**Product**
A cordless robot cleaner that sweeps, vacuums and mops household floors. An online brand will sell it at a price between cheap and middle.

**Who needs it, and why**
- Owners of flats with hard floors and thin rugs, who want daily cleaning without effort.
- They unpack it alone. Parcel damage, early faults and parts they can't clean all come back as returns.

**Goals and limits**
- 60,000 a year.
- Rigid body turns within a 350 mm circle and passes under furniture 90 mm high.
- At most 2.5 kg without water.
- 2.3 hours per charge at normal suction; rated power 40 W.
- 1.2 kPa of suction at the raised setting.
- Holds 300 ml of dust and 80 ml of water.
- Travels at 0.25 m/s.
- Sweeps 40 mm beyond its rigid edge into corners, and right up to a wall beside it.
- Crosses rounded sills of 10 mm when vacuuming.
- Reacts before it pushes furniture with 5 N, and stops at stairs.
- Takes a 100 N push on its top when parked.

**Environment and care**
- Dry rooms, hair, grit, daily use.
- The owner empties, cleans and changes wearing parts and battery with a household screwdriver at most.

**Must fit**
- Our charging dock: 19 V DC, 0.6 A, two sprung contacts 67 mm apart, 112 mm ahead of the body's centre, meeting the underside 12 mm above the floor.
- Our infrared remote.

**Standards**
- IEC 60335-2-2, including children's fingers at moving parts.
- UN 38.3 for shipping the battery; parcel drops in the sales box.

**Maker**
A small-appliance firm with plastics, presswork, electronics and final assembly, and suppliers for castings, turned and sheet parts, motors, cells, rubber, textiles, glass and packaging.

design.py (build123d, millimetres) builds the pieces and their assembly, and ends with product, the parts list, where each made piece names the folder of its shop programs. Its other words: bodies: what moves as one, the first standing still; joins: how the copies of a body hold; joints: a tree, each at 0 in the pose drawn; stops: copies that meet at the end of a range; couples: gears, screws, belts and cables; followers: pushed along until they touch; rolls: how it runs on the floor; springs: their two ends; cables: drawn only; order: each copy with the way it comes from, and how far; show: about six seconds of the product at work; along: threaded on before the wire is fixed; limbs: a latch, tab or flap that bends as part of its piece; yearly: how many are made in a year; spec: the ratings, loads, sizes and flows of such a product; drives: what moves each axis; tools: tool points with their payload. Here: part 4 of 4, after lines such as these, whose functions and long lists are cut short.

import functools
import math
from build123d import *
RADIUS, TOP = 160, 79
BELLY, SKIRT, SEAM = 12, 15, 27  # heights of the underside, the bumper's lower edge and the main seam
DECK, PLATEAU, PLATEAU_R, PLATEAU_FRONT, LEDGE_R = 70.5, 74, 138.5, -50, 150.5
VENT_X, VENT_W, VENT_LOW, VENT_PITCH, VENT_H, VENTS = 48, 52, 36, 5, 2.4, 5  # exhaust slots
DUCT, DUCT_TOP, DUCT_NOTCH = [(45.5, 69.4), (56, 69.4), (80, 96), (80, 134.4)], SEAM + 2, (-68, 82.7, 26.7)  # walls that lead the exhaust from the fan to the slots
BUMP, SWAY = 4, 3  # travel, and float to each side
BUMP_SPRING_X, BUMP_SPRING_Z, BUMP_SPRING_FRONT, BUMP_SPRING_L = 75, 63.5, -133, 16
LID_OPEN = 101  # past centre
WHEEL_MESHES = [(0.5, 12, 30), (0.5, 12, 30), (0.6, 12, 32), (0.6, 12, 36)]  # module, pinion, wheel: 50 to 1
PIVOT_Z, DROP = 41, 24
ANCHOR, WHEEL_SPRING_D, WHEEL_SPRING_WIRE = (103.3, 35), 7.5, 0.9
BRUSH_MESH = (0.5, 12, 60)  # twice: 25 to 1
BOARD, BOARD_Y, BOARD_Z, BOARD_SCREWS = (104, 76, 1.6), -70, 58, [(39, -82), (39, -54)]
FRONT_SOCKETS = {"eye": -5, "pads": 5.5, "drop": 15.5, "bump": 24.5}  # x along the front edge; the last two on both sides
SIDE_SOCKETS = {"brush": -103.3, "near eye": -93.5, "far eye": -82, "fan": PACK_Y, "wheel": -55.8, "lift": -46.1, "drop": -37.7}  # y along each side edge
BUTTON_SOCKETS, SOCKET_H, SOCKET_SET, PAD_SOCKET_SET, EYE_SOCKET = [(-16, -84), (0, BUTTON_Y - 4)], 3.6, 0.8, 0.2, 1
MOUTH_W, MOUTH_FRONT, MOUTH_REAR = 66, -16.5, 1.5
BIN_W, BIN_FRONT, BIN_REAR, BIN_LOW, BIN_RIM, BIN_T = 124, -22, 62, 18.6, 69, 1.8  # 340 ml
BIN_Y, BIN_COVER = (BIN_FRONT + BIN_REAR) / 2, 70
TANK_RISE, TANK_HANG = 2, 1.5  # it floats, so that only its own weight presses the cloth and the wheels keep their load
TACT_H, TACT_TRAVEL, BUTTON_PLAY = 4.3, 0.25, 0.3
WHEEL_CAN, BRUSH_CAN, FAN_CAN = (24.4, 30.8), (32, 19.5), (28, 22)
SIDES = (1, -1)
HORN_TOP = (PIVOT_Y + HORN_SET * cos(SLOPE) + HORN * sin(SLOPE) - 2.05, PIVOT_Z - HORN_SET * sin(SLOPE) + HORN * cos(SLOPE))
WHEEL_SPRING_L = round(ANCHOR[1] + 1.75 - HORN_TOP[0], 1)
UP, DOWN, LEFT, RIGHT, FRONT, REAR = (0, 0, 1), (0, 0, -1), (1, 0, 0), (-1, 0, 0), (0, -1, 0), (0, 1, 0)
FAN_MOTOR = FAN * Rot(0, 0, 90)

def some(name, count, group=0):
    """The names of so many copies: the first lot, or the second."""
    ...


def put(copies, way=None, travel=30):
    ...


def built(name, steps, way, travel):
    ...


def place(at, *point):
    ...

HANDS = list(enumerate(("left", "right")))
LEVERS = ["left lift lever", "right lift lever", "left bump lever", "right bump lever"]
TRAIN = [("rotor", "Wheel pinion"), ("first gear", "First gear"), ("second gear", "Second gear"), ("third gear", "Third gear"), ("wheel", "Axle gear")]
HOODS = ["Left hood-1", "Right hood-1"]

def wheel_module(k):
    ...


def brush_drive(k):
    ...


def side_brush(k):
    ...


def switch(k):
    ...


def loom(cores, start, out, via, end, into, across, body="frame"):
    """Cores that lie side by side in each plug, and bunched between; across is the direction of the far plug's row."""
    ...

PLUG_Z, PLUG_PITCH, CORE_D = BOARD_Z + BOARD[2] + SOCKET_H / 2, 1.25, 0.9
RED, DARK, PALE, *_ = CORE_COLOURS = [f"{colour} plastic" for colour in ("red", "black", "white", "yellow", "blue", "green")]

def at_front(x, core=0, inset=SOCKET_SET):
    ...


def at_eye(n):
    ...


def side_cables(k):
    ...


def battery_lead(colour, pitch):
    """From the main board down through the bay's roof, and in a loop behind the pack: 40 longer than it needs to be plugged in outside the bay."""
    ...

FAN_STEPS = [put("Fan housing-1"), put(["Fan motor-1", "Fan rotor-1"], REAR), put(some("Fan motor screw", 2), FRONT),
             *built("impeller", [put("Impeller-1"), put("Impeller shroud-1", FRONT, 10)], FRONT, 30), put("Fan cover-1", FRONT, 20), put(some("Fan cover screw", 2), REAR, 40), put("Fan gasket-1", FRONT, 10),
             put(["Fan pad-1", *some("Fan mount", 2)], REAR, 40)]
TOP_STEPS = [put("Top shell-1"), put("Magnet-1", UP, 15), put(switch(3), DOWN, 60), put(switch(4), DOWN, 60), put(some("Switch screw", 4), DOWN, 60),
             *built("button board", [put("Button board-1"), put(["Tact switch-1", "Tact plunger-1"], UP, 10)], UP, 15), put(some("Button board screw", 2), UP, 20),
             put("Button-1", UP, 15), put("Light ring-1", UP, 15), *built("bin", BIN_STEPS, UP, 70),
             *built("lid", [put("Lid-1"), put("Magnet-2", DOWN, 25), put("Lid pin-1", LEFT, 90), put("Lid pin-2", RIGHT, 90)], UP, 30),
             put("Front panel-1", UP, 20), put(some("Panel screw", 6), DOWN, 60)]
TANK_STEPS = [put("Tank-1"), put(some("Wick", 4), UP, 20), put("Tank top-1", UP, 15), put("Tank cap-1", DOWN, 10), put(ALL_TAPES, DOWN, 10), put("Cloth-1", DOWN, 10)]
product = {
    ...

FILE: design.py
    "stops": [
        *[{"joint": f"{hand} arm", "at": at, "between": [f"Gear case-{k + 1}", other]} for k, hand in HANDS for at, other in ((0, HOODS[k]), (DROP, "Chassis-1"))],
        {"joint": "bumper", "at": 0, "between": ["Bumper strip-1", "Chassis-1"]}, {"joint": "bumper", "at": BUMP, "between": ["Bumper-1", "Top shell-1"]},
        {"joint": "tank", "at": -TANK_HANG, "between": ["Tank-1", "Chassis-1"]}, {"joint": "tank", "at": TANK_RISE, "between": ["Tank top-1", "Chassis-1"]},
        {"joint": "button", "at": -BUTTON_PLAY, "between": ["Button-1", "Light ring-1"]}, {"joint": "button", "at": TACT_TRAVEL, "between": ["Tact plunger-1", "Tact switch-1"]},
        {"joint": "lid", "at": 0, "between": ["Lid-1", "Top shell-1"]}, {"joint": "lid", "at": LID_OPEN, "between": ["Lid-1", "Front panel-1"]},
        {"joint": "bin", "at": 0, "between": ["Bin-1", "Chassis-1"]},
    ],
    "couples": [
        *[{"follows": f"{hand} {fast}", "drive": f"{hand} {slow}", "ratio": -wheel / small, "between": [f"{a}-{k + 1}", f"{b}-{k + 1}"]}
          for k, hand in HANDS for (fast, a), (slow, b), (_, small, wheel) in reversed(list(zip(TRAIN, TRAIN[1:], WHEEL_MESHES)))],
        *[{"follows": f"{hand} {fast}", "drive": f"{hand} {slow}", "ratio": -BRUSH_MESH[2] / BRUSH_MESH[1], "between": [f"{a}-{k + 1}", f"{b}-{k + 1}"]}
          for k, hand in HANDS for fast, slow, a, b in (("idler", "brush", "Idler gear", "Brush gear"), ("brush rotor", "idler", "Brush pinion", "Idler gear"))],
    ],
    "followers": [{"joint": lever, "between": [f"Switch lever-{k + 1}", cam], "toward": -1} for k, (lever, cam) in enumerate(zip(LEVERS, (*some("Gear cover", 2), "Bumper-1", "Bumper-1")))],
    "springs": [
        *[{"copy": f"Wheel spring-{k + 1}", "from": [f"{hand} arm", [SIDES[k] * ANCHOR[0], *HORN_TOP]], "to": ["frame", [SIDES[k] * ANCHOR[0], HORN_TOP[0] + WHEEL_SPRING_L, HORN_TOP[1]]]} for k, hand in HANDS],
        *[{"copy": f"Bumper spring-{k + 1}", "from": ["bumper", [s * BUMP_SPRING_X, BUMP_SPRING_FRONT, BUMP_SPRING_Z]], "to": ["frame", [s * BUMP_SPRING_X, BUMP_SPRING_FRONT + BUMP_SPRING_L, BUMP_SPRING_Z]]} for k, s in enumerate(SIDES)],
    ],
    "drives": [
        *[{"joint": f"{hand} wheel", "by": [f"Wheel motor-{k + 1}", f"Wheel rotor-{k + 1}"], "rated": 0.15, "peak": 0.4, "speed": 540} for k, hand in HANDS],
        *[{"joint": f"{hand} brush", "by": [f"Brush motor-{k + 1}", f"Brush rotor-{k + 1}"], "rated": 0.03, "peak": 0.12, "speed": 900} for k, hand in HANDS],
        {"joint": "fan", "by": ["Fan motor-1", "Fan rotor-1"], "rated": 0.008, "peak": 0.02, "speed": 108000},
    ],
    # Rails. Pads: 19 V, 0.6 A from the dock, plus on the right pad, by push-on receptacles, to the charger chip and the converter. Battery: 14.4 V, 3 A fused, with its thermistor lead, then the main switch,
    # which the button turns on and which cuts all drives. Logic: 3.3 V, 0.3 A from a step-down converter.
    # Each wheel: an H-bridge limited to 0.6 A, and a six-core loom for the motor and its two Hall sensors. Each brush: a low-side switch with a shunt, 0.5 A, two wires in a three-way plug.
    # Fan: a high-side switch, 1.4 A, and a six-core loom in a seven-way plug, with doubled supply cores, speed demand and tacho. Lift and bumper switches: two wires each to a controller input;
    # a lift switch stops the drives unless that wheel pulls hard, as it does on a sill. Drop sensors: four cores each. Infrared boards: five cores each. Button and lights: five cores.
    # The leads to the button and the bumper switches hang in loops, so that they are plugged in with the top shell lifted.
    # At normal suction the fan takes 9 W (14000 rpm), wheels 2.6, brushes 2 and logic 1: 14.6 W, or 2.3 h on 90% of 37 Wh. Raised suction, 18000 rpm, gives 1.2 kPa.
    "cables": [
        *side_cables(0), *side_cables(1),
        *loom(5, *at_front(FRONT_SOCKETS["eye"]), [(-4, -124, 62), (-1, -136, 59.5)], *at_eye(0)),
        *loom(5, (*BUTTON_SOCKETS[0], PLUG_Z), FRONT, [(-18, -97.5, 65), (-14, -114, 64.5), (-10.5, -122, 52), (0, -121, 46), (10, -119, 53), (13, -110, 64.5), (13, -96, 65.5), (6, -91, 65.5), (0.5, -95, 66)],
              (*BUTTON_SOCKETS[1], DECK - SOCKET_H / 2), FRONT, RIGHT),
        *loom(6, (SOCKET_SET - BOARD[0] / 2, SIDE_SOCKETS["fan"], PLUG_Z), RIGHT, [(-61, -62, 64), (-76, -38, 63), (-81, -16, 47), (-81, 0, 42), (-81, 20, 37), (-80, 37, 33), (-80, 51, 31), (-79, 66, 28),
              (-73.2, 78, DUCT_NOTCH[2]), (-62.8, 87.4, DUCT_NOTCH[2]), (-52, 98, 33), (-30, 112, 47)],
              place(FAN_MOTOR, 7, 2.5, -FAN_CAN[1] - 3.8), LEFT, UP),
        *[battery_lead(colour, y) for colour, y in ((RED, -2.5), (PALE, 0), (DARK, 2.5))],
    ],
    "tools": [{"on": "Bin-1", "at": [0, BIN_Y, BIN_LOW], "payload_kg": 0.15}],
    "rolls": {"along": list(FRONT), "wheels": [["left wheel", "Tyre-1"], ["right wheel", "Tyre-2"], ["roller", "Caster roller-1"]]},
    "order": [
        put("Chassis-1"), put(some("Charging pad", 2), DOWN, 15),
        put("Caster fork-1", DOWN, 30), put("Caster stem-1", UP, 50), *built("roller", [put("Caster roller-1"), put("Roller pin-1", LEFT, 25)], DOWN, 20),
        put("Mouth-1", DOWN, 15), put("Scraper-1", DOWN, 15), put("Scraper clamp-1", DOWN, 15), put(some("Scraper screw", 4), DOWN, 20), put("Mouth gasket-1", UP, 60),
        *[step for k in range(4) for step in built(f"drop sensor-{k + 1}", [put(f"Drop housing-{k + 1}"), put(some("Drop pane", 2, k), UP, 20)], UP, 60)],
        put(some("Drop board", 4), UP, 50), put(some("Drop screw", 4), UP, 60), put(switch(1), UP, 50), put(switch(2), UP, 50),
        *wheel_module(0), *wheel_module(1), put(some("Wheel spring", 2), UP, 20), put(HOODS, UP, 50), put(some("Hood screw", 6), UP, 60),
        *brush_drive(0), *brush_drive(1), put(some("Brush drive screw", 4), UP, 60),
        *built("fan", FAN_STEPS, UP, 60), put(some("Fan washer", 2), UP, 60), put(some("Fan foot screw", 2), UP, 60),
        put(some("Infrared board", 5), UP, 40), put("Main board-1", UP, 20), put(some("Main board screw", 4), UP, 20),
        *built("top", TOP_STEPS, UP, 70), put(some("Shell screw", 6), DOWN, 70),
        *built("bumper", [put("Bumper-1"), put("Window-1", FRONT, 160), put(some("Bumper spring", 2), REAR, 20)], FRONT, 170), put("Bumper strip-1", DOWN, 30), put(some("Strip screw", 6), DOWN, 40),
        put("Battery-1", DOWN, 60), *built("battery cover", [put("Battery cover-1"), put("Battery pad-1", UP, 10)], DOWN, 20), put(some("Battery cover screw", 2), DOWN, 30),
        put(some("Felt washer", 2), DOWN, 25), *side_brush(0), *side_brush(1), *built("tank", TANK_STEPS, DOWN, 25),
    ],
    "show": [
        {"move": {"button": TACT_TRAVEL}, "seconds": 0.2}, {"light": True, "move": {"button": 0, "flap": 50, "fan": 720}, "seconds": 0.2},
        {"move": {"roll": 40, "caster": 180, "fan": 1440}, "seconds": 0.3, "steady": True},
        {"move": {"roll": 400, "left brush": 1440, "right brush": 1440, "fan": 7200}, "seconds": 1.4, "steady": True},
        {"move": {"bumper": BUMP}, "seconds": 0.2},
        {"move": {"roll": 360, "caster": 0, "bumper": 0, "fan": 7920}, "seconds": 0.3, "steady": True},
        {"move": {"roll": 200, "left brush": 2160, "right brush": 2160, "fan": 10800}, "seconds": 0.7, "steady": True},
        {"move": {"lid": LID_OPEN, "flap": 0}, "seconds": 0.8}, {"move": {"handle": 90}, "seconds": 0.3}, {"move": {"bin": 60}, "seconds": 0.6},
        {"move": {"bin": 0}, "seconds": 0.4}, {"move": {"handle": 0}, "seconds": 0.2}, {"move": {"lid": 0}, "seconds": 0.5},
        {"move": {"left arm": DROP, "right arm": DROP}, "seconds": 0.4}, {"move": {"left arm": 0, "right arm": 0}, "seconds": 0.3},
    ],
    "spec": {"size": [None, None, TOP], "grams": 2200, "volts": 14.4, "watts": 40, "run_hours": 2.3,
             "flows": [{"of": "air", "bar": 0.012, "in": [0, (MOUTH_FRONT + MOUTH_REAR) / 2, BELLY], "out": [VENT_X, 150, VENT_LOW + 2 * VENT_PITCH], "open": {"flap": 60}}]},
}
